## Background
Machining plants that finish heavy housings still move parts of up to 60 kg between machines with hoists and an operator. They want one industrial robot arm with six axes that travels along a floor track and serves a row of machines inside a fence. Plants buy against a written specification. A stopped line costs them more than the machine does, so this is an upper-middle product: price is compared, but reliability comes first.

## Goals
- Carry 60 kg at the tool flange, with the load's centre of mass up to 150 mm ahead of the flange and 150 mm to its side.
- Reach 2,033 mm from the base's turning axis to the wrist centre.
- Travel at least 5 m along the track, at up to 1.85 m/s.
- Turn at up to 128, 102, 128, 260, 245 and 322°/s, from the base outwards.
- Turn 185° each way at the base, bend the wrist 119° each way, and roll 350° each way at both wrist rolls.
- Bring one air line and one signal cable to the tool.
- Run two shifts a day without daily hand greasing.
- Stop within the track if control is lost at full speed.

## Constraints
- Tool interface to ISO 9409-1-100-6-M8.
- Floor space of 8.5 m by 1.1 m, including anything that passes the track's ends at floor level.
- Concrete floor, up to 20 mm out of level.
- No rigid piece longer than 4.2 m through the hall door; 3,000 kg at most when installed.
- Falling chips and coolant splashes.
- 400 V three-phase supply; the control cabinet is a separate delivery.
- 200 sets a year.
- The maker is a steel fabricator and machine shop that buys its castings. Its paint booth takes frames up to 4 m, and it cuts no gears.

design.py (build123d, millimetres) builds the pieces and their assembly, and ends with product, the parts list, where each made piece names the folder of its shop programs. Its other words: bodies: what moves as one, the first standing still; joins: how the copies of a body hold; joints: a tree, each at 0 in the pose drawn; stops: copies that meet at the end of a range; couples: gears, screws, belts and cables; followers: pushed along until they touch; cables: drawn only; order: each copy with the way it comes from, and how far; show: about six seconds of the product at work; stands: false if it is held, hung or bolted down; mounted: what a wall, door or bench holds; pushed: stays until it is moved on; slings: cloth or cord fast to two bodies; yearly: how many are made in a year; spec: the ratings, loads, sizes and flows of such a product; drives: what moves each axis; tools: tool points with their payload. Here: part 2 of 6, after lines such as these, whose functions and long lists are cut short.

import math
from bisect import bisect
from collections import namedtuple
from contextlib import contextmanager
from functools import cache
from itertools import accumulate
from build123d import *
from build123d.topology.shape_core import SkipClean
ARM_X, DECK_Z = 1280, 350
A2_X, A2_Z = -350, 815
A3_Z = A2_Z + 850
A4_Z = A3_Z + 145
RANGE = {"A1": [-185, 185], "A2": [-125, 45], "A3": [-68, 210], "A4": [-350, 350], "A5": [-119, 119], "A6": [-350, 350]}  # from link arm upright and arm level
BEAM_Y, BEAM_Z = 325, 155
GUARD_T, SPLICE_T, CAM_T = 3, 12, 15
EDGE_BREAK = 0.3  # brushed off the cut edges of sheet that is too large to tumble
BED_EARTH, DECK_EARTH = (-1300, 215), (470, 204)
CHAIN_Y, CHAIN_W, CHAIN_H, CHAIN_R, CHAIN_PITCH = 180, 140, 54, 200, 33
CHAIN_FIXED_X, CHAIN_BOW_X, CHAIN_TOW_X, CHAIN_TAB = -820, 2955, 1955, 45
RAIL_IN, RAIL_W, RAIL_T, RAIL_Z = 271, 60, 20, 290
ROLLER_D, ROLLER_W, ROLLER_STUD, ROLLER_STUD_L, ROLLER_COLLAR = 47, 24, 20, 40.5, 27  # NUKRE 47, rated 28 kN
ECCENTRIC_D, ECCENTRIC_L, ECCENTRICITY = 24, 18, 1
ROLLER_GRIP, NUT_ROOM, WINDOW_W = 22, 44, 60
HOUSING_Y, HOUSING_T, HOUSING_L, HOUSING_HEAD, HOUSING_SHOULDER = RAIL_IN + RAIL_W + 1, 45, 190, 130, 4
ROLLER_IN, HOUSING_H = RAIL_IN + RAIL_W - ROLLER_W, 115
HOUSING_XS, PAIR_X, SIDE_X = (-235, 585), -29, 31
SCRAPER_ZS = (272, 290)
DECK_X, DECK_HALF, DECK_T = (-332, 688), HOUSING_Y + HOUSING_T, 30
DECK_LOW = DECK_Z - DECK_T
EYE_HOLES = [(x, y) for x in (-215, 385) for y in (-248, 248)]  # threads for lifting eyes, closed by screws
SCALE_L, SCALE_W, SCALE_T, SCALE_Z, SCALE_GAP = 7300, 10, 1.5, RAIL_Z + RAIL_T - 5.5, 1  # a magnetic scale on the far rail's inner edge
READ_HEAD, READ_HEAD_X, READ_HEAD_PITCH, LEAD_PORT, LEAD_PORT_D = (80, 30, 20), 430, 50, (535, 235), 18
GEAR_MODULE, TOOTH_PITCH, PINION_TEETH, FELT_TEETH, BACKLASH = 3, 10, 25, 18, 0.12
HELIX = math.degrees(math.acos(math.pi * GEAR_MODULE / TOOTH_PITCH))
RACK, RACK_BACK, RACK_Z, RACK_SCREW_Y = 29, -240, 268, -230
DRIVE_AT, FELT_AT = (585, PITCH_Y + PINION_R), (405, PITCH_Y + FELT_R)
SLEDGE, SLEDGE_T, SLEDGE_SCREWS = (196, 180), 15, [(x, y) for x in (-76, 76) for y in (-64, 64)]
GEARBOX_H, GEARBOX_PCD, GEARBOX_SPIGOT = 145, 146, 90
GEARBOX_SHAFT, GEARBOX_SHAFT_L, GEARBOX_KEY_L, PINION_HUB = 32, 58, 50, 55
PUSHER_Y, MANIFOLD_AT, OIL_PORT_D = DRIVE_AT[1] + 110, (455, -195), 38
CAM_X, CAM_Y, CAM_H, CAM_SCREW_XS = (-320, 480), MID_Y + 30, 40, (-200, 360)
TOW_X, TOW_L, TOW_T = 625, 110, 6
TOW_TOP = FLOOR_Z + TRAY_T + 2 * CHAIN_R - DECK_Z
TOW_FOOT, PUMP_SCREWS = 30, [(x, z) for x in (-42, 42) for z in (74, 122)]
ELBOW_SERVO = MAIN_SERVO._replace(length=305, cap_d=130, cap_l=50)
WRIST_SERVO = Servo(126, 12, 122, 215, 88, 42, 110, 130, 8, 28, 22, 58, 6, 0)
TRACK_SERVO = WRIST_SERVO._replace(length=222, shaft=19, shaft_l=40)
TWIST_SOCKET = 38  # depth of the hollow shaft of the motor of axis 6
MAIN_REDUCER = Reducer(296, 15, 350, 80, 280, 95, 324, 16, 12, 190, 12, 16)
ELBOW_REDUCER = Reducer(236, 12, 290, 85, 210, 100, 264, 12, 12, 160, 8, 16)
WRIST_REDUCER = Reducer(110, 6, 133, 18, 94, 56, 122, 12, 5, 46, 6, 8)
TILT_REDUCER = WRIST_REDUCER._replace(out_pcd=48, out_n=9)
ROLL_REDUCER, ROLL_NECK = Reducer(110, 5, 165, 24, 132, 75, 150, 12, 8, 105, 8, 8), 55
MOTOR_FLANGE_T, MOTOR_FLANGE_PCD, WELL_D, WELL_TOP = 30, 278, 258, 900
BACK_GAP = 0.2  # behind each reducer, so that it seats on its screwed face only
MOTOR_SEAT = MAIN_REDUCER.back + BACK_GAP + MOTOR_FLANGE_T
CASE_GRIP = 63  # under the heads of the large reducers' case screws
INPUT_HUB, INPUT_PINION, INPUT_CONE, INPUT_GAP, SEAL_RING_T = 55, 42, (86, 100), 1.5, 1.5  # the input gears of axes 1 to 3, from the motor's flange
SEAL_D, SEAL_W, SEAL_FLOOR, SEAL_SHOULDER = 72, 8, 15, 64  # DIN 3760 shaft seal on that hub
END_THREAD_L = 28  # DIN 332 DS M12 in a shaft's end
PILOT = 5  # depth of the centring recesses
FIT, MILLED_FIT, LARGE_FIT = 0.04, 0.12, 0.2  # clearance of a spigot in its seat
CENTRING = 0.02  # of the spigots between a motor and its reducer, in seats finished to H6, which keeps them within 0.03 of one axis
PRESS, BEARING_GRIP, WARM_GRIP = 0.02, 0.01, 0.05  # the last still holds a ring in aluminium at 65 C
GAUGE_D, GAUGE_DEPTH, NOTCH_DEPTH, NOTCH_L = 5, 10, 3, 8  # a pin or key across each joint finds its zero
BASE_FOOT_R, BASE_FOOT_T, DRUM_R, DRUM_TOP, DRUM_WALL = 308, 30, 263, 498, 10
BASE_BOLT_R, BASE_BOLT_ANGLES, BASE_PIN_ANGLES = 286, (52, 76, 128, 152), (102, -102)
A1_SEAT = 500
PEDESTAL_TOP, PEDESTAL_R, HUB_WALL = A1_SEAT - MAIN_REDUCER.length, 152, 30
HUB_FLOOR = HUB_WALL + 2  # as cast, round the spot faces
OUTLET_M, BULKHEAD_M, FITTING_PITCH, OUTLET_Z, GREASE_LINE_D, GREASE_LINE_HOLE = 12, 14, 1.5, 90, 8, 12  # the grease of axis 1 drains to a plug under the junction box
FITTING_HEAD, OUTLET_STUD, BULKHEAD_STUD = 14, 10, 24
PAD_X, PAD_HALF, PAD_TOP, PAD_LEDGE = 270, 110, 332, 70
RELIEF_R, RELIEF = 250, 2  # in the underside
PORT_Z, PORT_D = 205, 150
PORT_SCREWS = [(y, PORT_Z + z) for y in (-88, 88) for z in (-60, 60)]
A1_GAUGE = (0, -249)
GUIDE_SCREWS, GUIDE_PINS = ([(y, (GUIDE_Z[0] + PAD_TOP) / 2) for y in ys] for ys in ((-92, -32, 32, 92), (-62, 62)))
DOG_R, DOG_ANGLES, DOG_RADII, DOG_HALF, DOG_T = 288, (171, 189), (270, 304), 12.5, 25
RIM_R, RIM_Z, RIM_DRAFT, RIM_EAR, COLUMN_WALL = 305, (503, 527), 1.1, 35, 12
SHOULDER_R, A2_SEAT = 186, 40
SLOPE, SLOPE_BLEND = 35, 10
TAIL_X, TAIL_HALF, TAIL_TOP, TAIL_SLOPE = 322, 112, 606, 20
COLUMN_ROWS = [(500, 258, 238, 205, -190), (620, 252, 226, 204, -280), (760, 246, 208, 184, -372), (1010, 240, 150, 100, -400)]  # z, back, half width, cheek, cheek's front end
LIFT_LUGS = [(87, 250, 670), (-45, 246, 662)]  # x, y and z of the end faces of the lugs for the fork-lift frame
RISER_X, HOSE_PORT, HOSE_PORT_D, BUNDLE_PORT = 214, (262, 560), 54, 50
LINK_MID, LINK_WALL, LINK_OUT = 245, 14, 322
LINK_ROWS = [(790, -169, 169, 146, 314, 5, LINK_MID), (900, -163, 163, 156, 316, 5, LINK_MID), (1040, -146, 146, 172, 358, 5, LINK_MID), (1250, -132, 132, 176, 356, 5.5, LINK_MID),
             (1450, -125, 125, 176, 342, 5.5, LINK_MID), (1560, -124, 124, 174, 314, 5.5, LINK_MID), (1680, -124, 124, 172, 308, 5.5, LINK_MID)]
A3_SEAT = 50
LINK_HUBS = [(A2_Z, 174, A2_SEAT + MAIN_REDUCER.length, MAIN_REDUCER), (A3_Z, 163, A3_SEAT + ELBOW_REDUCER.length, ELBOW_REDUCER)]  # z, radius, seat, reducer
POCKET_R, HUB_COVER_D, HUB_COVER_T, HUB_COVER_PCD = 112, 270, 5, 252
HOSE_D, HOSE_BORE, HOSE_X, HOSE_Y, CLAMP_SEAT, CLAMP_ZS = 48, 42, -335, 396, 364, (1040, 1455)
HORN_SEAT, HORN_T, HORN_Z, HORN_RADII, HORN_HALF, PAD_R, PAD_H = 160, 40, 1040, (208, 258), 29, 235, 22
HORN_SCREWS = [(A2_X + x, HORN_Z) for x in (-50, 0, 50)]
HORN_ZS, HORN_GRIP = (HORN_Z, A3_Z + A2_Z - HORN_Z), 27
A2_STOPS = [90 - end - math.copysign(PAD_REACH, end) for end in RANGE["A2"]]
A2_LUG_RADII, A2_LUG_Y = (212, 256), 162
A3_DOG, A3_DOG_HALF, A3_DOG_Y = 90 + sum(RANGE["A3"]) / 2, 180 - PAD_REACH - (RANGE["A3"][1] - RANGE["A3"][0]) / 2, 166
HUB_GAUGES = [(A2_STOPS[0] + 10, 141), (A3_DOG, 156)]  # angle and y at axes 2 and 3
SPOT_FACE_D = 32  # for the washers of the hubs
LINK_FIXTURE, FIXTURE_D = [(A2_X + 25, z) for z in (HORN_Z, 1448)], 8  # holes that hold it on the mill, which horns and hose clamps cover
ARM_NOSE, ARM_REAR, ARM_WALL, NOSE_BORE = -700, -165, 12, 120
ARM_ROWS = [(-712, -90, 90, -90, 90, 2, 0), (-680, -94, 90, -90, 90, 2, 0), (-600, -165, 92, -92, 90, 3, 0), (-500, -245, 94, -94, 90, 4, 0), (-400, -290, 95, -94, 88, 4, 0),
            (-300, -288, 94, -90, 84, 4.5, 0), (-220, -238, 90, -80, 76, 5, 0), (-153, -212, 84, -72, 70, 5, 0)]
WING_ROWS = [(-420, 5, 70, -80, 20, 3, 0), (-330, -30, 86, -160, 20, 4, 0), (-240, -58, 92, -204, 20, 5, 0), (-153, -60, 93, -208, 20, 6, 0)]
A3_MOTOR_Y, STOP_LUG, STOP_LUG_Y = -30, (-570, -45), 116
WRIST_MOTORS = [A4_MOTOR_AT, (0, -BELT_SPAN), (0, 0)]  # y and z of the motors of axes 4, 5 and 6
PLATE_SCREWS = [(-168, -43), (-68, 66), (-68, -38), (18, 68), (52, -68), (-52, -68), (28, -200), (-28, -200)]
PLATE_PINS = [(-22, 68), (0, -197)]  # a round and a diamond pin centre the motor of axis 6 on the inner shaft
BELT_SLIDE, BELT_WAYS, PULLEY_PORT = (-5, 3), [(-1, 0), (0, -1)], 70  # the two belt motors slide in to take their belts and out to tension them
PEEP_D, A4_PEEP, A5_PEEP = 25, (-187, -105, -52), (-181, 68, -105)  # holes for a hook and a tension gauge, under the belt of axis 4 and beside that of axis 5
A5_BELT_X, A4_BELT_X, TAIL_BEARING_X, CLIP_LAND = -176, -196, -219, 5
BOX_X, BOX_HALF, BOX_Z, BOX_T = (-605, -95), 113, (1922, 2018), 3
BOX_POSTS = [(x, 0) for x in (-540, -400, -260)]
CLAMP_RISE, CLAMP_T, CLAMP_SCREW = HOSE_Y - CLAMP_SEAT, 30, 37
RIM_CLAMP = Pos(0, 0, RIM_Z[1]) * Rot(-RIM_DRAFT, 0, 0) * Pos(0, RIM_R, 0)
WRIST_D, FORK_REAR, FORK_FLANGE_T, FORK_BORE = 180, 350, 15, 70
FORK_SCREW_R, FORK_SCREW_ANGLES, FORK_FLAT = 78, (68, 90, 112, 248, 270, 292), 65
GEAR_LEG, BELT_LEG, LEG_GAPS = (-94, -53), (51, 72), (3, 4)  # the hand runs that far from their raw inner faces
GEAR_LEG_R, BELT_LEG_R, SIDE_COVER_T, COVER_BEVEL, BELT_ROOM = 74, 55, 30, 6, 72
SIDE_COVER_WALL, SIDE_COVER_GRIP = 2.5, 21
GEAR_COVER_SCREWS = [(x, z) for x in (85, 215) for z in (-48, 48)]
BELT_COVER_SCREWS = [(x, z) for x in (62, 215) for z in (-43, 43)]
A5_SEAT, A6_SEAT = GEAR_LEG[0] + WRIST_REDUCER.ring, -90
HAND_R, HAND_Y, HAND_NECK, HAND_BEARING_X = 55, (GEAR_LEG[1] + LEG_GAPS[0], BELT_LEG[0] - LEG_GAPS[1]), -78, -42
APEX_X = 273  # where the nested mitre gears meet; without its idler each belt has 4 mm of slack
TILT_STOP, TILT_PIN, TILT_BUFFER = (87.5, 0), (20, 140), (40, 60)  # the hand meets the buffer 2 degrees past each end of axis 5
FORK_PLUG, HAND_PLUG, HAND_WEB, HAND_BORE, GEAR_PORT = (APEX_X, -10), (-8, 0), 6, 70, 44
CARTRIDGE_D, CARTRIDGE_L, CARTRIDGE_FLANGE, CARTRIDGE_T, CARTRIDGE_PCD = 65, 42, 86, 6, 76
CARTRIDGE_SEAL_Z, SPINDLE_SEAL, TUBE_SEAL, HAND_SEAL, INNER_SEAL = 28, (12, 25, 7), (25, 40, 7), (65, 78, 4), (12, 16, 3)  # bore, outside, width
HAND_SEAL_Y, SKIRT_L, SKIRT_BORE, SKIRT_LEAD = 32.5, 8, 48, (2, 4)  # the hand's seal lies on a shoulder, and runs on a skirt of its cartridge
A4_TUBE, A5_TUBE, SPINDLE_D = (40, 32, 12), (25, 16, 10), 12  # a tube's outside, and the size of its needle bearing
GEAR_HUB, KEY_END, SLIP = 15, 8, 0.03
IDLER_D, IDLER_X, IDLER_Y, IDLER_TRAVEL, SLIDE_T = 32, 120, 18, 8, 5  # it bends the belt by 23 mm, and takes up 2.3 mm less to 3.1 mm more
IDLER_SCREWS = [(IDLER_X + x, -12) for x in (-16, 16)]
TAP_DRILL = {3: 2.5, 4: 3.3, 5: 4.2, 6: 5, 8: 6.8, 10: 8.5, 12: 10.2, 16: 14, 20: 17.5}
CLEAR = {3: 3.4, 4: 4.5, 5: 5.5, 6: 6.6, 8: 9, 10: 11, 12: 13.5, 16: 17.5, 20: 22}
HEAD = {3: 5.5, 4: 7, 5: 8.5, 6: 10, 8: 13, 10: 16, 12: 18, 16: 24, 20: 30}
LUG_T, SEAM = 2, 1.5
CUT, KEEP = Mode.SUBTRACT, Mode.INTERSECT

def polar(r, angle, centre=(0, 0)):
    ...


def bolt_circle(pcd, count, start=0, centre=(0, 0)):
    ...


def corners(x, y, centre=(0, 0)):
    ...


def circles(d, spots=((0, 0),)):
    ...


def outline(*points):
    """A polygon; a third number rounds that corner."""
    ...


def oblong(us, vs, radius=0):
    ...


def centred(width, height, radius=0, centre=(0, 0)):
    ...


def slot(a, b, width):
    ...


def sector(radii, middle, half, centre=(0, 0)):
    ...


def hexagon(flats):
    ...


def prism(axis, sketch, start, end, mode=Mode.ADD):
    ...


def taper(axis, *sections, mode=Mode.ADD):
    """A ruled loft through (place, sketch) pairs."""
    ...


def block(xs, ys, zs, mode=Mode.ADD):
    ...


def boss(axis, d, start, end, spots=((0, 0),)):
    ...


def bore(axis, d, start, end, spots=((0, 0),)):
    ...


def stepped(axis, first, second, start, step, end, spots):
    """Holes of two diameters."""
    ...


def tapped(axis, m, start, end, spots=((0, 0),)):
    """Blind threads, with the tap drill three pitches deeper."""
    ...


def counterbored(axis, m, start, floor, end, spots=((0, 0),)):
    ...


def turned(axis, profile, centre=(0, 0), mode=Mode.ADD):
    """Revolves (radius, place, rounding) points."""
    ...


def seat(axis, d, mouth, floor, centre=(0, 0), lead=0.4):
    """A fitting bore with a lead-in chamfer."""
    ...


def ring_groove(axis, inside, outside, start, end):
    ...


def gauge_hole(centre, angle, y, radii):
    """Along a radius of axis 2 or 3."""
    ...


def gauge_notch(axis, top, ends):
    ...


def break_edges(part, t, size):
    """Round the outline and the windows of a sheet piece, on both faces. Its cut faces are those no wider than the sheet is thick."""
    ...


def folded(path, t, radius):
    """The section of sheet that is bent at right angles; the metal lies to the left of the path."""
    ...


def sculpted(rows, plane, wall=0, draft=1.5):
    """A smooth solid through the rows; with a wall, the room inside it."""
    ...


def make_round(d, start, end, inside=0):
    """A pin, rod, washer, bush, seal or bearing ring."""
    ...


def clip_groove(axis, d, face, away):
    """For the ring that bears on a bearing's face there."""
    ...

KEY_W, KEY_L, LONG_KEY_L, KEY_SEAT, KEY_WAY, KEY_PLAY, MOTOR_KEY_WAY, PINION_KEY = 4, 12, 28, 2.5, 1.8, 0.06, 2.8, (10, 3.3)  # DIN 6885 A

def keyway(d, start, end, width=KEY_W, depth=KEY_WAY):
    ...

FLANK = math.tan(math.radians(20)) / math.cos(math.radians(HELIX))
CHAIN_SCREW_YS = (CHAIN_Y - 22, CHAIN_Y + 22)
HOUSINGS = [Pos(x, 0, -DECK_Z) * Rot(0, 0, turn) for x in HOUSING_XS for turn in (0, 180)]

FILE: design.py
HOUSING_SCREWS = corners((HOUSING_L + HOUSING_HEAD) / 4, 10.5, (0, HOUSING_Y + HOUSING_T / 2))
SIDE_ROLLER = (SIDE_X, RAIL_IN + RAIL_W + ROLLER_D / 2)
PAIR_ROLLERS = [(PAIR_X, RAIL_Z + RAIL_T + ROLLER_D / 2), (PAIR_X, RAIL_Z - ROLLER_D / 2)]
WINDOW_Z = RAIL_Z + (RAIL_T + ROLLER_W) / 2 + 1
HOUSING_Z, HOUSING_SEAT = (RAIL_Z - ROLLER_D, RAIL_Z - ROLLER_D + HOUSING_H), DECK_LOW + HOUSING_SHOULDER
TOW_SCREWS = corners(35, CHAIN_W / 2 - TOW_FOOT, (TOW_X, CHAIN_Y))
PUSHER_SCREWS = [(DRIVE_AT[0] + x, PUSHER_Y) for x in (-22, 22)]
MANIFOLD_SCREWS = [(MANIFOLD_AT[0], MANIFOLD_AT[1] + y) for y in (-28, 28)]
READ_HEAD_AT = (READ_HEAD_X, RAIL_IN - SCALE_T - SCALE_GAP - READ_HEAD[1] / 2)
READ_HEAD_SCREWS = [(READ_HEAD_X + side * READ_HEAD_PITCH / 2, READ_HEAD_AT[1]) for side in (-1, 1)]


def on_housings(spots):
    return [tuple((housing * Pos(*spot)).position)[:2] for housing in HOUSINGS for spot in spots]


def housing_pocket(x, side):
    """Its shoulder squares the rollers to the rail."""
    return centred(HOUSING_L + 30, 2 * HOUSING_T, 10, (x, side * DECK_HALF))


def make_carriage_plate():
    with BuildPart() as part:
        prism("z", oblong(DECK_X, (-DECK_HALF, DECK_HALF), 6), -DECK_T, 0)
        for x in HOUSING_XS:
            for side in (-1, 1):
                prism("z", housing_pocket(x, side), -DECK_T, HOUSING_SEAT - DECK_Z, CUT)
                prism("z", centred(HOUSING_HEAD + 4, 2 * (DECK_HALF - ROLLER_IN + 3), 8, (x, side * DECK_HALF)), -DECK_T, 0, CUT)
        bore("z", CLEAR[12], -DECK_T, 0, on_housings(HOUSING_SCREWS))
        bore("z", OIL_PORT_D, -DECK_T, 0, [MANIFOLD_AT])
        bore("z", 20, -DECK_T, 0, BASE_BOLTS)
        bore("z", 16, -21, 0, BASE_PINS)
        bore("z", GEARBOX_SPIGOT + 16, -DECK_T, 0, [DRIVE_AT])
        bore("z", 12, -DECK_T, 0, [(DRIVE_AT[0] + x, DRIVE_AT[1] + y) for x, y in SLEDGE_SCREWS] + EYE_HOLES)
        bore("z", CLEAR[8], -DECK_T, 0, [FELT_AT, *DRAINS])
        bore("z", 8, -DECK_T, 0, [*TOW_SCREWS, *PUSHER_SCREWS, *MANIFOLD_SCREWS, DECK_EARTH])
        counterbored("z", 8, 0, -10, -DECK_T, [(x, CAM_Y) for x in CAM_SCREW_XS])
        tapped("z", 5, -DECK_T, 12 - DECK_T, READ_HEAD_SCREWS)
        bore("z", LEAD_PORT_D, -DECK_T, 0, [LEAD_PORT])
    return part.part


def make_read_head():
    """Hangs under z = 0; its slots set the gap to the scale."""
    length, width, height = READ_HEAD
    with BuildPart() as part:
        prism("z", centred(length, width, 2, READ_HEAD_AT), -height, 0)
        for x, y in READ_HEAD_SCREWS:
            prism("z", slot((x, y - 1.5), (x, y + 1.5), CLEAR[5]), -height, 0, CUT)
    return part.part


def nut_room(x, span):
    return oblong((x - NUT_ROOM / 2, x + NUT_ROOM / 2), span)


def housing_step(side):
    return oblong(sorted((side * HOUSING_HEAD / 2, side * HOUSING_L / 2)), (HOUSING_Y, DECK_HALF))


def roller_window(low):
    return oblong((SIDE_X - WINDOW_W / 2, SIDE_X + WINDOW_W / 2), (low, WINDOW_Z), 6.5)


def make_roller_housing():
    half = HOUSING_L / 2
    with BuildPart() as part:
        block((-half, half), (HOUSING_Y, DECK_HALF), HOUSING_Z)
        prism("y", roller_window(BEAM_Z), HOUSING_Y, DECK_HALF, CUT)
        prism("y", nut_room(PAIR_X, HOUSING_Z), HOUSING_Y + ROLLER_GRIP, DECK_HALF, CUT)
        prism("z", nut_room(SIDE_X, (HOUSING_Y, DECK_HALF)), WINDOW_Z + ROLLER_GRIP, HOUSING_Z[1], CUT)
        bore("y", ECCENTRIC_D, HOUSING_Y, DECK_HALF, [(x + ECCENTRICITY, z) for x, z in PAIR_ROLLERS])
        bore("z", ECCENTRIC_D, WINDOW_Z, HOUSING_Z[1], [(SIDE_X + ECCENTRICITY, SIDE_ROLLER[1])])
        tapped("z", 12, HOUSING_SEAT, HOUSING_SEAT - 22, HOUSING_SCREWS)
        for side in (-1, 1):
            prism("z", housing_step(side), HOUSING_SEAT, HOUSING_Z[1], CUT)
            tapped("x", 5, side * half, side * (half - 10), [(HOUSING_Y + HOUSING_T / 2, z) for z in SCRAPER_ZS])
    return part.part


def make_roller_stud():
    """Its collar bears on z = 0, and the roller runs below."""
    with BuildPart() as part:
        turned("z", [(0, -1 - ROLLER_W), (ROLLER_COLLAR / 2, -1 - ROLLER_W), (ROLLER_COLLAR / 2, 0), (ROLLER_STUD / 2, 0), (ROLLER_STUD / 2, ROLLER_STUD_L), (0, ROLLER_STUD_L)])
        boss("z", ECCENTRIC_D - FIT, 0, ECCENTRIC_L, [(ECCENTRICITY, 0)])
        prism("z", hexagon(8), ROLLER_STUD_L - 6, ROLLER_STUD_L, CUT)
    return part.part


def scraper(thickness, gap):
    """A plate that reaches over and under the rail."""
    top, edge = RAIL_Z + RAIL_T, RAIL_IN + RAIL_W + gap
    with BuildPart() as part:
        prism("x", outline((ROLLER_IN, top + gap), (edge, top + gap), (edge, RAIL_Z - gap), (ROLLER_IN, RAIL_Z - gap), (ROLLER_IN, RAIL_Z - 26, 3), (DECK_HALF, RAIL_Z - 26, 3), (DECK_HALF, top + 9, 3), (ROLLER_IN, top + 9, 3)), -thickness / 2, thickness / 2)
        bore("x", CLEAR[5], -thickness, thickness, [(HOUSING_Y + HOUSING_T / 2, z) for z in SCRAPER_ZS])
    return part.part


def make_scraper():
    return scraper(2, 0.4)


def make_felt_wiper():
    return scraper(6, 0)


def helical_gear(teeth, width):
    """Right-handed involute teeth about z = 0; a tooth points to +x."""
    r, angle = teeth * TOOTH_PITCH / math.tau, math.atan(FLANK)
    base, root, tip = r * math.cos(angle), r - 1.25 * GEAR_MODULE, r + GEAR_MODULE
    twist = math.degrees(width * math.tan(math.radians(HELIX)) / r)

    def half(radius):
        roll = math.acos(min(base / radius, 1))
        return math.degrees((TOOTH_PITCH / 2 - BACKLASH) / 2 / r + FLANK - angle - math.tan(roll) + roll)

    radii = [base + (tip - base) * (k / 5) ** 1.5 for k in range(6)]
    with BuildSketch() as wheel:
        with BuildLine():
            for at in (360 * k / teeth - twist / 2 for k in range(teeth)):
                for side in (-1, 1):
                    Line(polar(root, at + side * half(root)), polar(base, at + side * half(base)))
                    Spline(*[polar(radius, at + side * half(radius)) for radius in radii])
                ThreePointArc(polar(tip, at - half(tip)), polar(tip, at), polar(tip, at + half(tip)))
                ThreePointArc(polar(root, at + half(root)), polar(root, at + 180 / teeth), polar(root, at + 360 / teeth - half(root)))
        make_face()
    return Pos(0, 0, -width / 2) * Solid.extrude_linear_with_rotation(wheel.face(), (0, 0, 0), (0, 0, width), twist)


PINION_TOP = GEARBOX_SHAFT_L + 1 - (RACK - 1) / 2


def make_pinion():
    """Shrunk on to the keyed shaft; the fit alone holds 480 Nm, against the drive's 200."""
    with BuildPart() as part:
        add(helical_gear(PINION_TEETH, RACK - 1))
        boss("z", PINION_HUB, 0, PINION_TOP)
        seat("z", GEARBOX_SHAFT - PRESS, PINION_TOP, -RACK)
        keyway(GEARBOX_SHAFT, -RACK, PINION_TOP, *PINION_KEY)
    return part.part


def make_pinion_washer():
    return make_round(44, -6, 0, CLEAR[12])


def make_felt_pinion():
    with BuildPart() as part:
        add(helical_gear(FELT_TEETH, RACK - 1))
        bore("z", 12.1, -RACK, RACK)
    return part.part


MESH_Z = RACK_Z + RACK / 2 - DECK_Z
GEARBOX_SHOULDER = MESH_Z + PINION_TOP - SLEDGE_T
GEARBOX_END = GEARBOX_SHOULDER - GEARBOX_SHAFT_L


def make_felt_axle():
    low, high = MESH_Z - RACK / 2, MESH_Z + RACK / 2
    with BuildPart() as part:
        turned("z", [(0, low - 3), (12, low - 3), (12, low + 0.4), (6, low + 0.4), (6, high - 0.4), (12, high - 0.4), (12, -DECK_T), (4, -DECK_T), (4, -DECK_T - 15), (0, -DECK_T - 15)])
    return part.part


def make_drive_sledge():
    with BuildPart() as part:
        prism("z", centred(*SLEDGE, 12), 0, SLEDGE_T)
        seat("z", GEARBOX_SPIGOT, SLEDGE_T, 0)
        bore("z", 8, 0, SLEDGE_T, bolt_circle(GEARBOX_PCD, 4))
        for x, y in SLEDGE_SCREWS:
            prism("z", slot((x, y - 3), (x, y + 3), CLEAR[12]), 0, SLEDGE_T, CUT)
    return part.part


def make_pusher():
    """Its screw sets the mesh of the pinion."""
    with BuildPart() as part:
        block((-35, 35), (-10, 10), (0, 20))
        bore("z", CLEAR[8], 0, 20, [(x - DRIVE_AT[0], 0) for x, _ in PUSHER_SCREWS])
        bore("y", 8, -10, 10, [(0, 9)])
    return part.part


def make_gearbox_case():
    servo = TRACK_SERVO
    with BuildPart() as part:
        turned("z", [(20.03, -36), ((GEARBOX_SPIGOT - FIT) / 2, -36), ((GEARBOX_SPIGOT - FIT) / 2, 0), (83, 0), (83, 12), (58, 12), (58, 62), (52, 66), (52, 100), (47, 104), (47, GEARBOX_H), (20.03, GEARBOX_H)])
        prism("z", centred(servo.flange, servo.flange, 12), GEARBOX_H - 28, GEARBOX_H)
        bore("z", 40.06, 0, GEARBOX_H)
        bore("z", CLEAR[8], 0, 12, bolt_circle(GEARBOX_PCD, 4))
        bore("z", servo.spigot, GEARBOX_H - PILOT, GEARBOX_H)
        bore("z", servo.screw, GEARBOX_H - 20, GEARBOX_H, servo_screws(servo))
    return part.part


def make_gearbox_output():
    middle, flank = GEARBOX_END + GEARBOX_SHAFT_L / 2, GEARBOX_KEY_L - PINION_KEY[0]
    with BuildPart() as part:
        boss("z", 40, GEARBOX_SHOULDER, 90)
        boss("z", GEARBOX_SHAFT, GEARBOX_END, GEARBOX_SHOULDER)
        prism("x", slot((0, middle - flank / 2), (0, middle + flank / 2), PINION_KEY[0]), 0, GEARBOX_SHAFT / 2 + 3)
        bore("z", 12, GEARBOX_END, GEARBOX_END + END_THREAD_L)
    return part.part


def make_switch_cam(edge=EDGE_BREAK):
    front, rear = CAM_X
    with BuildPart() as part:
        prism("y", outline((front, 0), (front, -18), (front + 50, -CAM_H), (rear - 50, -CAM_H), (rear, -18), (rear, 0)), -CAM_T / 2, CAM_T / 2)
        break_edges(part, CAM_T, edge)
        tapped("z", 8, 0, -18, [(x, 0) for x in CAM_SCREW_XS])
    return part.part


def make_tow_leg():
    with BuildPart() as part:
        prism("x", folded([(0, TOW_TOP - TOW_T), (0, 0), (TOW_FOOT + 15, 0)], TOW_T, TOW_T), -TOW_L / 2, TOW_L / 2)
        bore("z", CLEAR[8], 0, TOW_T, [(x - TOW_X, TOW_FOOT) for x, _ in TOW_SCREWS[::2]])
        bore("y", 6, 0, TOW_T, PUMP_SCREWS)
    return part.part


def make_tow_plate():
    with BuildPart() as part:
        prism("z", centred(TOW_L, CHAIN_W, 2, (TOW_X, CHAIN_Y)), -TOW_T, 0)
        bore("z", 18, -TOW_T, 0, TOW_SCREWS)  # for the driver
        bore("z", 5, -TOW_T, 0, [(CHAIN_TOW_X - 25 - ARM_X, y) for y in CHAIN_SCREW_YS])
    return part.part


def make_oil_pump():
    with BuildPart() as part:
        block((-52, 52), (-6, 0), (45, 150))
        prism("z", oblong((-33, 33), (-104, -5), 8), 40, 125)
        turned("z", [(0, 120), (44, 120), (52, 150), (52, 172), (0, 172)], (0, -62))
        boss("x", 22, -62, 62, [(-62, 105)])
        boss("y", 40, -120, -100, [(0, 95)])
        bore("y", CLEAR[6], -6, 0, PUMP_SCREWS)
    return part.part


def make_oil_tank():
    with BuildPart() as part:
        turned("z", [(45, 172), (48, 172), (48, 322, 12), (0, 322), (0, 319), (45, 319, 9)], (0, -62))
    return part.part


def make_oil_manifold():
    with BuildPart() as part:
        prism("z", centred(40, 76, 3), 0, 30)
        boss("z", 10, 30, 44, [(x, y) for x in (-11, 11) for y in (-13, 0, 13)])
        bore("z", CLEAR[8], 0, 30, [(0, y - MANIFOLD_AT[1]) for _, y in MANIFOLD_SCREWS])
    return part.part


# ---- Base

BASE_BOLTS = [polar(BASE_BOLT_R, side * angle) for side in (-1, 1) for angle in BASE_BOLT_ANGLES]
BASE_PINS = [polar(BASE_BOLT_R, angle) for angle in BASE_PIN_ANGLES]
DRAINS = bolt_circle(420, 6, 30)


def case_screws(unit, centre=(0, 0)):
    return bolt_circle(unit.case_pcd, unit.case_n, 180 / unit.case_n, centre)


def output_screws(unit, centre=(0, 0)):
    return bolt_circle(unit.out_pcd, unit.out_n, 180 / unit.out_n, centre)


def output_pin(unit, centre=(0, 0), angle=0):
    return [polar(unit.out_pcd / 2, angle, centre)]


@cache
def base_skin():
    with BuildPart() as part:
        turned("z", [(0, RELIEF), (RELIEF_R - RELIEF, RELIEF), (RELIEF_R, 0), (BASE_FOOT_R, 0), (BASE_FOOT_R - 1, BASE_FOOT_T), (DRUM_R + 5, BASE_FOOT_T), (DRUM_R, BASE_FOOT_T + 25, 60), (DRUM_R - 9, DRUM_TOP), (0, DRUM_TOP)])
        taper("z", (BASE_FOOT_T, oblong((150, PAD_X + 8), (-PAD_HALF - 6, PAD_HALF + 6))), (PAD_TOP, oblong((150, PAD_X + 2), (-PAD_HALF, PAD_HALF))))
    return part.part


@cache
def base_gallery(top=DRUM_TOP):
    """The ring-shaped room in which the cable loop of axis 1 rolls."""
    inner = DRUM_R - DRUM_WALL
    with BuildPart() as part:
        turned("z", [(PEDESTAL_R - 14, 24, 12), (inner, 24, 12), (inner - 9, DRUM_TOP), (inner - 9, top + 1), (PEDESTAL_R, top + 1), (PEDESTAL_R, PEDESTAL_TOP - 25), (PEDESTAL_R - 18, PEDESTAL_TOP - 60, 30)])
    return part.part


@cache
def base_hollow(bottom=0):
    """The inside of the pedestal."""
    with BuildPart() as part:
        turned("z", [(0, bottom - 1), (POCKET_R + 12, bottom - 1), (POCKET_R + 12, 0), (POCKET_R + 5, PEDESTAL_TOP - HUB_FLOOR, 6), (0, PEDESTAL_TOP - HUB_FLOOR)])
    return part.part


def make_base():
    unit = MAIN_REDUCER
    with BuildPart() as part:
        add(base_skin())
        add([base_gallery(), base_hollow()], mode=CUT)
        block((-PEDESTAL_R - 1, PEDESTAL_R + 1), (-PEDESTAL_R - 1, PEDESTAL_R + 1), (PEDESTAL_TOP + PILOT, DRUM_TOP), CUT)
        seat("z", unit.output, PEDESTAL_TOP + PILOT, PEDESTAL_TOP)
        counterbored("z", unit.out_m, PEDESTAL_TOP - HUB_WALL - 5, PEDESTAL_TOP - HUB_WALL, PEDESTAL_TOP, output_screws(unit))
        bore("z", 10, PEDESTAL_TOP, PEDESTAL_TOP - 14, output_pin(unit))
        counterbored("z", 20, BASE_FOOT_T, BASE_FOOT_T - 2, 0, BASE_BOLTS)
        bore("z", 16, 0, BASE_FOOT_T, BASE_PINS)
        bore("z", 8, 0, BASE_FOOT_T, DRAINS)
        block((PAD_X, BASE_FOOT_R), (-DRUM_R, DRUM_R), (PAD_LEDGE, DRUM_TOP), CUT)
        bore("x", PORT_D, 200, PAD_X, [(0, PORT_Z)])
        tapped("x", 8, PAD_X, PAD_X - 16, PORT_SCREWS)
        bore("x", 16, 200, PAD_X, GUIDE_SCREWS)
        bore("x", 16, PAD_X - 18, PAD_X, GUIDE_PINS)
        bore("z", GAUGE_D, DRUM_TOP - GAUGE_DEPTH, DRUM_TOP, [A1_GAUGE])
        bore("z", OUTLET_M, PEDESTAL_TOP - HUB_FLOOR, PEDESTAL_TOP)
        stepped("x", BULKHEAD_M, GREASE_LINE_HOLE, PAD_X, 200, 0, [(0, OUTLET_Z)])
    return part.part


def make_tube_fitting(m, stud):
    with BuildPart() as part:
        prism("z", hexagon(m + 5), 0, FITTING_HEAD)
        boss("z", m, -stud, 0)
        bore("z", GREASE_LINE_D, -stud, FITTING_HEAD)
    return part.part


# ---- Column

SHOULDER = (A2_X, A2_Z)
DOGS, DOG_SEAT = [polar(DOG_R, angle) for angle in DOG_ANGLES], RIM_Z[0] + 3


def column_plan(back, half, cheek, front, wall):
    """A level section: round behind axis 1, flat cheeks beside the shoulder, drawn in at the nose."""
    with BuildSketch() as sketch:
        with BuildLine():
            points = [(back - wall, 0), polar((back + half) / 2 - wall, 45), (0, half - wall), (front / 2, (half + cheek) / 2 - wall), (front, cheek - wall), (front - 150 + wall / 2, 0.62 * cheek - wall), (front - 230 + wall, 0)]
            Spline(*points, tangents=((0, 1), (0, -1)))
            mirror(about=Plane.XZ)
        make_face()
    return sketch.sketch


def column_side(inset):
    """The side view: the shoulder's barrel, with a slope down to the tail and a throat under it."""
    r, floor, throat = SHOULDER_R - inset, RIM_Z[0] + 8, 228
    top, chin = polar(r, 90 - SLOPE, SHOULDER), polar(r, throat, SHOULDER)
    with BuildSketch() as sketch:
        with BuildLine():
            ThreePointArc(top, polar(r, 150, SHOULDER), chin)
            Polyline(chin, (chin[0] + (chin[1] - floor) * math.tan(math.radians(throat - 180)), floor), (300, floor), (300, top[1] - (300 - top[0]) * math.tan(math.radians(SLOPE))), top)
        make_face()
    return sketch.sketch


def link_clearance(grow):
    """What the reducer and the link arm sweep beside the shoulder."""
    return outline((-700, 560 - grow), (A2_X + 215 + grow, 590 - grow, 200 + grow), (A2_X + 245 + grow, 1100), (-700, 1100))


@cache
def column_body(wall=0):
    with BuildPart() as part:
        loft([(Plane.XY.offset(z) * column_plan(*row, wall)).face() for z, *row in COLUMN_ROWS])
        taper("y", (-260, column_side(wall + 7)), (0, column_side(wall)), (260, column_side(wall + 7)), mode=KEEP)
        if not wall:
            fillet([edge for edge in part.edges().filter_by(GeomType.BSPLINE) if edge.center().Z > TAIL_TOP], SLOPE_BLEND)
        taper("y", (A2_SEAT - wall, link_clearance(wall)), (300, link_clearance(wall + 8)), mode=CUT)
    return part.part


def tail_side(inset):
    """Its top runs up into the slope."""
    front, rear, low, top = 150, TAIL_X - inset, RIM_Z[0] + 2 + inset, TAIL_TOP - inset
    return outline((front, low), (rear, low, 6), (rear, top, 6), (front, top + (rear - front) * math.tan(math.radians(TAIL_SLOPE))))


def column_tail(wall=0):
    with BuildPart() as part:
        taper("y", *[(y, tail_side(wall + lean)) for y, lean in ((wall - TAIL_HALF, 3), (0, 0), (TAIL_HALF - wall, 3))])
    return part.part


@cache
def column_skin():
    low, high = RIM_Z
    with BuildPart() as part:
        boss("z", 2 * RIM_R, low, high)
        tip = RIM_R / math.cos(math.radians(RIM_EAR))
        fall = tip * math.tan(math.radians(RIM_DRAFT))
        prism("z", outline((0, 0), polar(RIM_R - 1, 90 - RIM_EAR), (0, tip, 80), polar(RIM_R - 1, 90 + RIM_EAR)), low, high)  # the ear that carries a hose clamp
        prism("x", outline((-tip, low + fall), (0, low), (tip, low + fall), (tip, high - fall), (0, high), (-tip, high - fall)), -tip, tip, KEEP)
        add([column_body(), column_tail()])
        front, back = A2_STOPS
        inner, outer = A2_LUG_RADII  # the two stops of axis 2, each a solid lug under the whole pad
        taper("y", *[(y, sector((inner - lean, outer + lean), front + 10, 10 + lean / 4, SHOULDER)) for y, lean in ((-30, 0), (0, 3.2), (A2_LUG_Y, 0))])
        taper("y", *[(y, sector((inner - lean, PAD_R + 10), back - 9, 10 + lean / 4, SHOULDER)) for y, lean in ((A2_SEAT - 6, 3), (A2_LUG_Y, 0))])
        taper("y", *[(y, sector((200, 266 + lean), back + 12, 12 + lean / 4, SHOULDER)) for y, lean in ((100, 0), (260, 4))], mode=CUT)
        (_, rear_y, _), (_, front_y, _) = LIFT_LUGS
        for side in (-1, 1):
            taper("y", (side * 170, outline((52, 692), (122, 692), (122, 648), (100, 640), (96, 575), (76, 575), (72, 640), (52, 648))),
                  (side * rear_y, outline((57, 688), (117, 688), (117, 664), (96, 656), (93, 630), (79, 630), (76, 656), (57, 664))))
            taper("y", (side * 195, oblong((-62, -28), (570, 690), 6)), (side * front_y, oblong((-56, -34), (640, 684), 6)))
    return part.part


def well_flat():
    """Keeps a wall between the well of axis 1 and the link arm's way."""
    return outline((-140, -90), (-103, -90), (-106, 0), (-103, 90), (-140, 90))

def shoulder_well(reach):
    ends = [(WELL_D / 2 - 0.02 * abs(y), y) for y in (-225 - reach, 0, A2_SEAT + reach)]
    turned("y", [(0, ends[0][1]), *ends, (0, ends[2][1])], SHOULDER)


@cache
def column_room(reach=0):
    """The hollow, with the wells in which the motors of axes 1 and 2 stand."""
    with BuildPart() as part:
        add(column_body(COLUMN_WALL))
        block((-600, 400), (-300, 300), (400, RIM_Z[1] - 4), CUT)
        add(column_tail(COLUMN_WALL))
        turned("z", [(0, A1_SEAT), (184, A1_SEAT), (180, A1_SEAT + 34), (160, A1_SEAT + MOTOR_SEAT + 16), (0, A1_SEAT + MOTOR_SEAT + 16)], mode=CUT)
        turned("y", [(0, A2_SEAT), (190, A2_SEAT), (190, A2_SEAT - 26), (160, A2_SEAT - MOTOR_SEAT - 16), (0, A2_SEAT - MOTOR_SEAT - 16)], SHOULDER, CUT)
        prism("y", sector((PAD_R, 330), A2_STOPS[1] + 4, 10, SHOULDER), 88, 260, CUT)  # solid behind the rear stop
        boss("z", WELL_D, A1_SEAT - reach, TAIL_TOP)
        prism("z", circles(WELL_D) - well_flat(), TAIL_TOP, WELL_TOP + reach)
        shoulder_well(reach)
    return part.part


def dog_flat():
    return oblong((-RIM_R - 10, -260), (-70, 70), 9)


def make_column():
    unit = MAIN_REDUCER
    with BuildPart() as part:
        add(column_skin())
        boss("z", unit.d + 6, A1_SEAT, RIM_Z[0] + 10)
        add(column_room(), mode=CUT)
        for axis, face, inward, centre in (("z", A1_SEAT, 1, (0, 0)), ("y", A2_SEAT, -1, SHOULDER)):
            floor = face + inward * MOTOR_SEAT
            seat(axis, unit.spigot, face, floor, centre)
            tapped(axis, unit.case_m, face, face + inward * 22, case_screws(unit, centre))
            bore(axis, 6, floor, floor + inward * 17, bolt_circle(MOTOR_FLANGE_PCD, 2, 0, centre))
        bore("z", BUNDLE_PORT, A1_SEAT, RIM_Z[1], [(RISER_X, 0)])
        prism("z", dog_flat(), A1_SEAT, DOG_SEAT, CUT)
        tapped("z", 16, DOG_SEAT, DOG_SEAT + 20, DOGS)
        bore("y", HOSE_PORT_D, TAIL_HALF - 20, TAIL_HALF + 10, [HOSE_PORT])
        bore("z", GAUGE_D, *RIM_Z, [A1_GAUGE])
        extrude(RIM_CLAMP * Pos(0, 0, 1) * circles(6, [(0, -CLAMP_SCREW), (0, CLAMP_SCREW)]), -18, mode=CUT)
        gauge_hole(SHOULDER, *HUB_GAUGES[0], (200, 270))
    return part.part


# ---- Link arm

LINK_PLANE = Plane((A2_X, 0, 0), x_dir=(0, 0, 1), z_dir=(0, 1, 0))


@cache
def link_skin():
    with BuildPart() as part:
        add(sculpted(LINK_ROWS, LINK_PLANE))
        for z, r, face, _ in LINK_HUBS:
            turned("y", [(0, face - PILOT), (r - 3, face - PILOT), (r, LINK_MID), (r - 3, LINK_OUT, 20), (0, LINK_OUT)], (A2_X, z))
        for z in CLAMP_ZS:
            taper("y", (322, centred(104, 52, 12, (HOSE_X, z))), (CLAMP_SEAT, centred(94, 40, 8, (HOSE_X, z))))
        for z in HORN_ZS:
            taper("y", (HORN_SEAT, centred(140, 44, 10, (A2_X, z))), (190, centred(150, 56, 14, (A2_X, z))))
    return part.part


@cache
def link_room(reach=1):
    with BuildPart() as part:
        add(sculpted(LINK_ROWS, LINK_PLANE, LINK_WALL))
        for z, r, face, _ in LINK_HUBS:
            bore("y", 2 * r - 30, LINK_OUT - 26, LINK_OUT + 60, [(A2_X, z)])
            bore("y", 2 * r - 30, face, face + HUB_WALL + 8, [(A2_X, z)])
            turned("y", [(0, face + HUB_FLOOR), (r - 20, face + HUB_FLOOR, 14), (r - 19, LINK_OUT - 24, 8), (POCKET_R + 2, LINK_OUT - 24), (POCKET_R + 2, LINK_OUT + reach), (0, LINK_OUT + reach)], (A2_X, z))
    return part.part


def make_link_arm():
    with BuildPart() as part:
        add(link_skin())
        add(link_room(), mode=CUT)
        for (z, r, face, unit), gauge in zip(LINK_HUBS, HUB_GAUGES):
            centre = (A2_X, z)
            gauge_hole(centre, *gauge, (r - 3 - GAUGE_DEPTH, r))
            seat("y", unit.output, face - PILOT, face, centre)
            stepped("y", SPOT_FACE_D, CLEAR[unit.out_m], face + HUB_WALL + 5, face + HUB_WALL, face, output_screws(unit, centre))
            bore("y", 10, face, face + 14, output_pin(unit, centre, 180))
            stepped("y", 10, TAP_DRILL[10], face + HUB_FLOOR, face + HUB_FLOOR - 15, face, [centre])  # the reducer's grease outlet
            bore("y", HUB_COVER_D + 1, LINK_OUT - HUB_COVER_T, LINK_OUT + 40, [centre])
            tapped("y", 5, LINK_OUT - HUB_COVER_T, LINK_OUT - HUB_COVER_T - 12, bolt_circle(HUB_COVER_PCD, 4, 45, centre))
        bore("y", 6, CLAMP_SEAT, LINK_MID, [(HOSE_X + x, z) for x in (-CLAMP_SCREW, CLAMP_SCREW) for z in CLAMP_ZS])
        bore("y", 12, HORN_SEAT, LINK_MID, [(x, z) for x, _ in HORN_SCREWS for z in HORN_ZS])
        bore("y", FIXTURE_D, HORN_SEAT, CLAMP_SEAT, LINK_FIXTURE)
    return part.part


# ---- Arm, about axis 4

ELBOW = (A2_X, A3_Z - A4_Z)
ARM_PLANE = Plane((0, 0, 0), x_dir=(1, 0, 0), z_dir=(0, -1, 0))


def arm_loft(rows, wall=0):
    return sculpted([(x, z0, z1, -y1, -y0, n, mid) for x, z0, z1, y0, y1, n, mid in rows], ARM_PLANE, wall)


def motor_relief(grow):
    return slot(ELBOW, (ELBOW[0], ELBOW[1] - 300), WELL_D + 2 * grow)


@cache
def arm_skin():
    """The outside as cast, running past both end faces."""
    with BuildPart() as part:
        add([arm_loft(ARM_ROWS), arm_loft(WING_ROWS)])
        turned("y", [(0, A3_MOTOR_Y), (147, A3_MOTOR_Y, 6), (151, 0), (149, A3_SEAT), (0, A3_SEAT)], ELBOW)
        taper("y", (A3_MOTOR_Y, motor_relief(0)), (-230, motor_relief(6)), mode=CUT)
        turned("y", [(0, A3_SEAT), (153, A3_SEAT), (165, 110), (0, 110)], ELBOW, CUT)
        for spot in BOX_POSTS:
            turned("z", [(0, 70), (26, 70), (18, BOX_Z[0] - A4_Z), (0, BOX_Z[0] - A4_Z)], spot)
        taper("y", (70, centred(84, 130, 20, STOP_LUG)), (STOP_LUG_Y, centred(64, 104, 14, STOP_LUG)))
        taper("y", (98, centred(28, 62, 10, STOP_LUG)), (STOP_LUG_Y + 1, centred(36, 72, 12, STOP_LUG)), mode=CUT)
        taper("y", *[(y, sector((HORN_RADII[0] - lean, HORN_RADII[1] + lean), A3_DOG, A3_DOG_HALF + lean / 4, ELBOW)) for y, lean in ((90, 2.5), (A3_DOG_Y, 0))])  # the stop of axis 3
    return part.part


def belt_room(width=80):
    with BuildSketch() as sketch:
        for spot in WRIST_MOTORS[:2]:
            add(slot((0, 0), spot, width))
    return sketch.sketch


@cache
def arm_room(reach=1):
    """The hollow round the three wrist shafts, and the room of their belts."""
    with BuildPart() as part:
        add([arm_loft(ARM_ROWS, ARM_WALL), arm_loft(WING_ROWS, ARM_WALL)])
        block((ARM_NOSE + 32, ARM_REAR - 28), (-220, 200), (-400, 200), KEEP)
        prism("x", belt_room(100), A4_BELT_X - 23, ARM_REAR, CUT)
        bore("x", 90, TAIL_BEARING_X - 22, ARM_REAR)
        prism("y", motor_relief(ARM_WALL + 2), A3_MOTOR_Y + 8, -230, CUT)
        bore("y", 344, A3_SEAT - 40, 200, [ELBOW])
        bore("y", 244, -100, 100, [ELBOW])
        boss("x", NOSE_BORE - 8, ARM_NOSE - reach, ARM_NOSE + 50)
        boss("x", 55, TAIL_BEARING_X - 60, ARM_REAR)
        boss("x", 45, ARM_NOSE, ARM_REAR)
        prism("x", belt_room(), A4_BELT_X - 13, ARM_REAR + reach)
    return part.part


def elbow_pocket():
    """The grease room behind the reducer of axis 3."""
    return [(0, A3_MOTOR_Y + 20), (90, A3_MOTOR_Y + 20, 6), (92, 4, 4), (105, 5, 1), (107.5, A3_SEAT + 40), (0, A3_SEAT + 40)]


A3_MOTOR_TURN = -70
A3_MOTOR_SCREWS = bolt_circle(ELBOW_SERVO.pcd, 4, 45 + A3_MOTOR_TURN, ELBOW)
ELBOW_PORTS = bolt_circle(201, 2, 90 + A3_MOTOR_TURN, ELBOW)


def make_arm():
    unit = ELBOW_REDUCER
    with BuildPart() as part:
        add(arm_skin())
        block((ARM_NOSE, ARM_REAR), (-300, 300), (-400, 200), KEEP)
        add(arm_room(), mode=CUT)
        turned("y", elbow_pocket(), ELBOW, CUT)
        seat("y", unit.spigot, A3_SEAT, A3_SEAT - unit.back - BACK_GAP, ELBOW)
        stepped("y", 8, TAP_DRILL[8], A3_MOTOR_Y, A3_MOTOR_Y + 12, 10, ELBOW_PORTS)
        tapped("y", unit.case_m, A3_SEAT, A3_SEAT - 30, case_screws(unit, ELBOW))
        seat("y", ELBOW_SERVO.spigot, A3_MOTOR_Y, A3_MOTOR_Y + PILOT, ELBOW)
        seat("y", SEAL_D, A3_MOTOR_Y + PILOT, A3_MOTOR_Y + SEAL_FLOOR, ELBOW)
        bore("y", SEAL_SHOULDER, A3_MOTOR_Y, 0, [ELBOW])
        tapped("y", ELBOW_SERVO.screw, A3_MOTOR_Y, A3_MOTOR_Y + 22, A3_MOTOR_SCREWS)
        seat("x", NOSE_BORE, ARM_NOSE, ARM_NOSE + 8)
        tapped("x", ROLL_REDUCER.case_m, ARM_NOSE, ARM_NOSE + 20, case_screws(ROLL_REDUCER))
        bore("x", PULLEY_PORT, ARM_REAR, TAIL_BEARING_X + CLIP_LAND)
        seat("x", 62 - BEARING_GRIP, TAIL_BEARING_X + CLIP_LAND, TAIL_BEARING_X - 12)
        clip_groove("x", 62, TAIL_BEARING_X, 1)
        bore("z", PEEP_D, -100, 0, [A4_PEEP[:2]])
        bore("y", PEEP_D, 100, 0, [A5_PEEP[::2]])
        bore("x", 8, ARM_REAR, ARM_REAR - 13, PLATE_PINS)
        gauge_hole(ELBOW, *HUB_GAUGES[1], (200, 270))
        tapped("x", 8, ARM_REAR, ARM_REAR - 18, PLATE_SCREWS)
        tapped("z", 10, BOX_Z[0] - A4_Z, BOX_Z[0] - A4_Z - 19, BOX_POSTS)
    return part.part


# ---- Wrist fork and hand, about the wrist centre

FORK_SCREWS = [polar(FORK_SCREW_R, angle) for angle in FORK_SCREW_ANGLES]
FORK_NECK = FORK_REAR - FORK_FLANGE_T
FORK_NOTCH = ((0, BELT_LEG[0] - 2), (0, BELT_LEG[0] + NOTCH_L))
HAND_NOTCH = ((0, HAND_Y[1] - 2 * NOTCH_L), (0, HAND_Y[1]))
FORK_ROWS = [(108, -70, 62, -22, 22, 5, 0), (140, -80, 66, -54, 54, 5, 0), (200, -84, 68, -62, 62, 5, 0), (FORK_NECK + 5, -84, 68, -63, 63, 5, 0)]


def leg_side(r, end):
    """A leg's side view: round about axis 5, and a little lower toward the flange."""
    with BuildSketch() as sketch:
        with BuildLine():
            ThreePointArc((0, r), (-r, 0), (0, -r))
            Polyline((0, -r), (end, -min(r, 64)), (end, min(r, 64)), (0, r))
        make_face()
    return sketch.sketch


def fork_flange(stock=0):
    with BuildPart() as part:
        boss("x", WRIST_D, FORK_NECK - 10, FORK_REAR + 10)
        prism("y", outline((FORK_NECK - 4, 0), (FORK_NECK - 2, -100), (FORK_REAR + stock, -100), (FORK_REAR + 2 * stock, 0), (FORK_REAR + stock, 100), (FORK_NECK - 2, 100)), -WRIST_D, WRIST_D, KEEP)
    return part.part


@cache
def fork_skin():
    with BuildPart() as body:
        add(sculpted(FORK_ROWS, Plane.XY))
        prism("y", outline((90, -60), (118, -60), (110, 0), (118, 60), (90, 60)), -100, 100, CUT)
    with BuildPart() as part:
        prism("y", leg_side(GEAR_LEG_R, FORK_NECK), *GEAR_LEG)
        prism("y", leg_side(BELT_LEG_R, FORK_NECK), *BELT_LEG)
        prism("x", outline((GEAR_LEG[1], 0), (GEAR_LEG[1] - 1.5, 80), (BELT_LEG[0] + 1.5, 80), (BELT_LEG[0], 0), (BELT_LEG[0] + 1.5, -80), (GEAR_LEG[1] - 1.5, -80)), -GEAR_LEG_R, FORK_NECK, CUT)
        add(body.part)
        for side in (-1, 1):  # reliefs for the hand at the ends of axis 5
            x, z = polar(1, side * (176 - RANGE["A5"][1]))
            extrude(Plane((x * 76, 0, z * 76), x_dir=(abs(z), 0, -side * x), z_dir=(x, 0, z)) * outline((-40, -71), (68, -67.5, 66), (68, 67.5, 66), (-40, 71)), 80, mode=CUT)
        add(fork_flange())
        taper("x", (FORK_NECK, oblong(GEAR_LEG, (-64, 64))), (FORK_REAR - 1, oblong((-70, GEAR_LEG[1]), (-54, 54))))
    return part.part


def fork_window():
    """Cored to save weight."""
    return centred(74, 68, 32, (185, 0))


@cache
def gear_room():
    """Round the mitre gears."""
    with BuildPart() as part:
        block((APEX_X - 38, FORK_REAR - 24), (-56, 34), (-46, 46))
        fillet(part.edges(), 4)
    return part.part


def make_fork():
    unit = WRIST_REDUCER
    with BuildPart() as part:
        add(fork_skin())
        for side in (-1, 1):
            block((FORK_NECK - 10, FORK_NECK), (-WRIST_D, WRIST_D), (side * FORK_FLAT, side * WRIST_D), CUT)
        add(gear_room(), mode=CUT)
        seat("x", FORK_BORE, FORK_REAR, FORK_REAR - 31)
        bore("x", CLEAR[8], FORK_REAR, FORK_NECK, FORK_SCREWS)
        bore("y", unit.d + 1, GEAR_LEG[0], A5_SEAT)
        seat("y", unit.spigot, A5_SEAT, GEAR_LEG[1])
        tapped("y", unit.case_m, A5_SEAT, A5_SEAT + 14, case_screws(unit))
        seat("y", CARTRIDGE_D, BELT_LEG[1], BELT_LEG[0])
        for face, inward, xs in ((GEAR_LEG[0], 1, [APEX_X]), (BELT_LEG[1], -1, [0, APEX_X])):
            seat("y", CARTRIDGE_D, face, 0, (APEX_X, 0))
            tapped("y", 5, face, face + 12 * inward, [spot for x in xs for spot in bolt_circle(CARTRIDGE_PCD, 4, 0, (x, 0))])
            tapped("y", 5, face, face + 12 * inward, GEAR_COVER_SCREWS if inward > 0 else BELT_COVER_SCREWS)
            tapped("y", 5, face, face + 14 * inward, [(x, z * inward) for x, z in IDLER_SCREWS])
        prism("y", fork_window(), GEAR_LEG[0], BELT_LEG[1], CUT)
        bore("y", TILT_PIN[0], BELT_LEG[1], GEAR_LEG[0], [TILT_STOP])
        bore("z", 8, -WRIST_D, WRIST_D, [FORK_PLUG])
        gauge_notch("z", BELT_LEG_R, FORK_NOTCH)
    return part.part


def hand_side():
    with BuildSketch() as sketch:
        add(outline(*[(x, side * z, r) for side in (-1, 1) for x, z, r in [(A6_SEAT, 80, 0), (HAND_NECK, 80, 0), (HAND_NECK, HAND_R, 10.5), (0, HAND_R, 0)][::-side]]))
        Circle(HAND_R)
    return sketch.sketch


def make_hand():
    unit = TILT_REDUCER
    (near, far), face = HAND_Y, GEAR_LEG[0] + unit.length
    with BuildPart() as part:
        prism("y", hand_side(), near, far)
        prism("x", circles(unit.d), HAND_NECK, HAND_R + 1, KEEP)
        boss("x", unit.d, A6_SEAT, HAND_NECK)
        seat("y", unit.output, near, face)
        seat("y", 85 - WARM_GRIP, far, far - 10)
        seat("y", HAND_SEAL[1], far - 10, HAND_SEAL_Y)
        bore("y", HAND_BORE, HAND_SEAL_Y, face + HAND_WEB)
        bore("y", CLEAR[unit.out_m], face + HAND_WEB, face, output_screws(unit))
        seat("x", unit.spigot, A6_SEAT, A6_SEAT + unit.back + BACK_GAP)
        seat("x", 47 - BEARING_GRIP, A6_SEAT + unit.back + BACK_GAP, HAND_BEARING_X)
        bore("x", GEAR_PORT, HAND_BEARING_X, 10 - HAND_BORE / 2)
        bore("z", 8, -HAND_R, HAND_R, [HAND_PLUG])
        gauge_notch("z", HAND_R, HAND_NOTCH)
        tapped("x", unit.case_m, A6_SEAT, A6_SEAT + 14, case_screws(unit))
    return part.part


def wrist_belt_room():
    return slot((0, 0), (APEX_X, 0), BELT_ROOM) + circles(IDLER_D + 6, [(IDLER_X, IDLER_Y + IDLER_TRAVEL)])


def side_cover(r, screws, room, cap):
    """The lid over a wrist belt, standing on z = 0."""
    with BuildPart() as part:
        prism("z", leg_side(r, FORK_NECK - 6), 0, SIDE_COVER_T)
        fillet(part.edges().filter_by(Axis.Z).group_by(Axis.X)[-1], 12)
        chamfer(part.edges().group_by(Axis.Z)[-1], COVER_BEVEL)
        if cap:
            boss("z", cap, SIDE_COVER_T, SIDE_COVER_T + 6)
        prism("z", wrist_belt_room(), 0, SIDE_COVER_T - SIDE_COVER_WALL, CUT)
        bore("z", room, 0, 14)
        bore("z", CARTRIDGE_FLANGE + 4, 0, 14, [(APEX_X, 0)])
        counterbored("z", 5, SIDE_COVER_T, SIDE_COVER_GRIP, 0, screws)
    return part.part


def make_gear_side_cover():
    return side_cover(GEAR_LEG_R, GEAR_COVER_SCREWS, WRIST_REDUCER.d + 1, 104)


def make_belt_side_cover():
    return side_cover(BELT_LEG_R, BELT_COVER_SCREWS, CARTRIDGE_FLANGE + 4, 0)


# ---- Servo motors: stator housing, rotor, brake and resolver of one bought unit


def servo_screws(servo, centre=(0, 0)):
    return bolt_circle(servo.pcd, 4, 45, centre)


def power_plug(servo):
    """x and z of the mouth of the power socket, which looks backward."""
    return servo.body / 2 + 20, servo.cap_l - servo.length + 14


def resolver_plug(servo):
    """x and z of the mouth of the resolver socket, which looks outward."""
    return servo.cap_d / 2 + 24, 16 - servo.length


def octagon(flats):
    with BuildSketch() as sketch:
        Rectangle(flats, flats)
        chamfer(sketch.vertices(), 0.2 * flats)
    return sketch.sketch


def make_stator(servo):
    back, half = servo.cap_l - servo.length, servo.body / 2
    with BuildPart() as part:
        prism("z", octagon(servo.body), back, -servo.plate)
        chamfer(part.edges().group_by(Axis.Z)[0], 4)
        prism("z", octagon(servo.flange) - octagon(servo.body - 2 * SEAM), back + 30, back + 30 + SEAM, CUT)  # the seam of the end shield
        bore("z", HEAD[servo.screw] + 9, back, 0, servo_screws(servo))
        for spot in corners(half, 0.22 * servo.body) + corners(0.22 * servo.body, half):  # cooling grooves
            prism("z", centred(6, 6, 0, spot), back + 40, -servo.plate - 10, CUT)
        prism("z", centred(servo.flange, servo.flange, 0.14 * servo.flange), -servo.plate, 0)
        bore("z", CLEAR[servo.screw], -servo.plate, 0, servo_screws(servo))
        boss("z", servo.spigot - CENTRING, 0, 4)
        x, z = power_plug(servo)
        block((half - 2, x + 14), (-17, 17), (z + 28, z + 62))
        boss("z", 28, z, z + 28, [(x, 0)])
        bore("z", 0.56 * servo.body, back, -24)
        bore("z", servo.journal + 0.06, -24, 4)
    return part.part


def rotor_body(servo):
    """Up to the shaft's shoulder."""
    back, r, core = servo.cap_l - servo.length, servo.shaft / 2, 0.27 * servo.body
    turned("z", [(0, PILOT), (servo.journal / 2, PILOT), (servo.journal / 2, -24.2), (core, -24.2), (core, back + 40.2), (r, back + 40.2), (r, back - 20), (0, back - 20)])


def make_rotor(servo):
    with BuildPart() as part:
        rotor_body(servo)
        boss("z", servo.shaft, PILOT, servo.shaft_l)
        chamfer(part.edges().group_by(Axis.Z)[-1], 1)
        prism("x", slot((0, servo.shaft_l / 4 + servo.key / 2), (0, servo.shaft_l - servo.key), servo.key), 0, servo.shaft / 2 + 2.5)  # DIN 6885 key
        if servo.thread:
            bore("z", servo.thread, servo.shaft_l - END_THREAD_L, servo.shaft_l)
    return part.part


def make_hollow_rotor():
    """The inner shaft plugs into it."""
    with BuildPart() as part:
        rotor_body(WRIST_SERVO)
        seat("z", SPINDLE_D + SLIP, PILOT, PILOT - TWIST_SOCKET)
        keyway(SPINDLE_D, PILOT - TWIST_SOCKET, PILOT)
    return part.part


def make_brake(servo):
    back = servo.cap_l - servo.length
    with BuildPart() as part:
        boss("z", 0.56 * servo.body, back, back + 40)
        bore("z", servo.shaft + 0.06, back, back + 40)
    return part.part


def make_resolver(servo):
    back, r = servo.cap_l - servo.length, servo.cap_d / 2
    with BuildPart() as part:
        turned("z", [(0, -servo.length), (r, -servo.length, 4), (r, back - 8), (r + 6, back - 6), (r + 6, back), (0, back)])
        x, z = resolver_plug(servo)
        boss("x", 26, 0, x, [(0, z)])
        bore("z", servo.shaft + 1, back, back - 22)
    return part.part


# ---- Reducers: case with the main bearings, output carrier and input shaft of one bought unit

O_RING, O_RING_GROOVE, SPIGOT_GROOVE = 3, (4.2, 2.2), (4, 2.5)  # width and depth in a face and in a spigot


def o_ring_bores(unit):
    """Of the rings in the back of the case and in the output face."""
    return min(unit.spigot - 20, WELL_D - 4), unit.out_pcd - 40


def o_ring_groove(inside, face, inward):
    width, depth = O_RING_GROOVE
    ring_groove("z", inside, inside + 2 * width, face, face + inward * depth)


def spigot_groove(d, middle):
    """Its root diameter and both ends."""
    width, depth = SPIGOT_GROOVE
    return d - 2 * depth, middle - width / 2, middle + width / 2


def barrel(unit):
    return max(unit.spigot, unit.output + 4)


def journal(unit):
    return min(unit.output, barrel(unit) - 16)


def make_reducer_case(unit):
    large = unit.case_m > 8
    with BuildPart() as part:
        boss("z", unit.d - FIT, 0, unit.ring)
        chamfer(part.edges().filter_by(GeomType.CIRCLE), 0.8)
        boss("z", unit.spigot - (CENTRING if large else FIT), -unit.back, 0)
        boss("z", barrel(unit) - FIT, 0, unit.length - 16)
        bore("z", journal(unit) + 0.06, PILOT, unit.length)
        bore("z", (ROLL_NECK if unit is ROLL_REDUCER else input_d(unit)) + 0.06, -unit.back, PILOT)
        bore("z", CLEAR[unit.case_m], 0, unit.ring, case_screws(unit))
        if large:
            bore("z", HEAD[unit.case_m] + 2, CASE_GRIP, unit.ring, case_screws(unit))
            o_ring_groove(o_ring_bores(unit)[0], -unit.back, 1)
            ring_groove("z", unit.d - 2 * SEAM, unit.d + 1, unit.ring / 4, unit.ring / 4 + SEAM)  # the seam of the bearing cover
    return part.part


def input_d(unit):
    return INPUT_HUB + 2 * INPUT_GAP if unit.case_m > 8 else 0.56 * journal(unit)
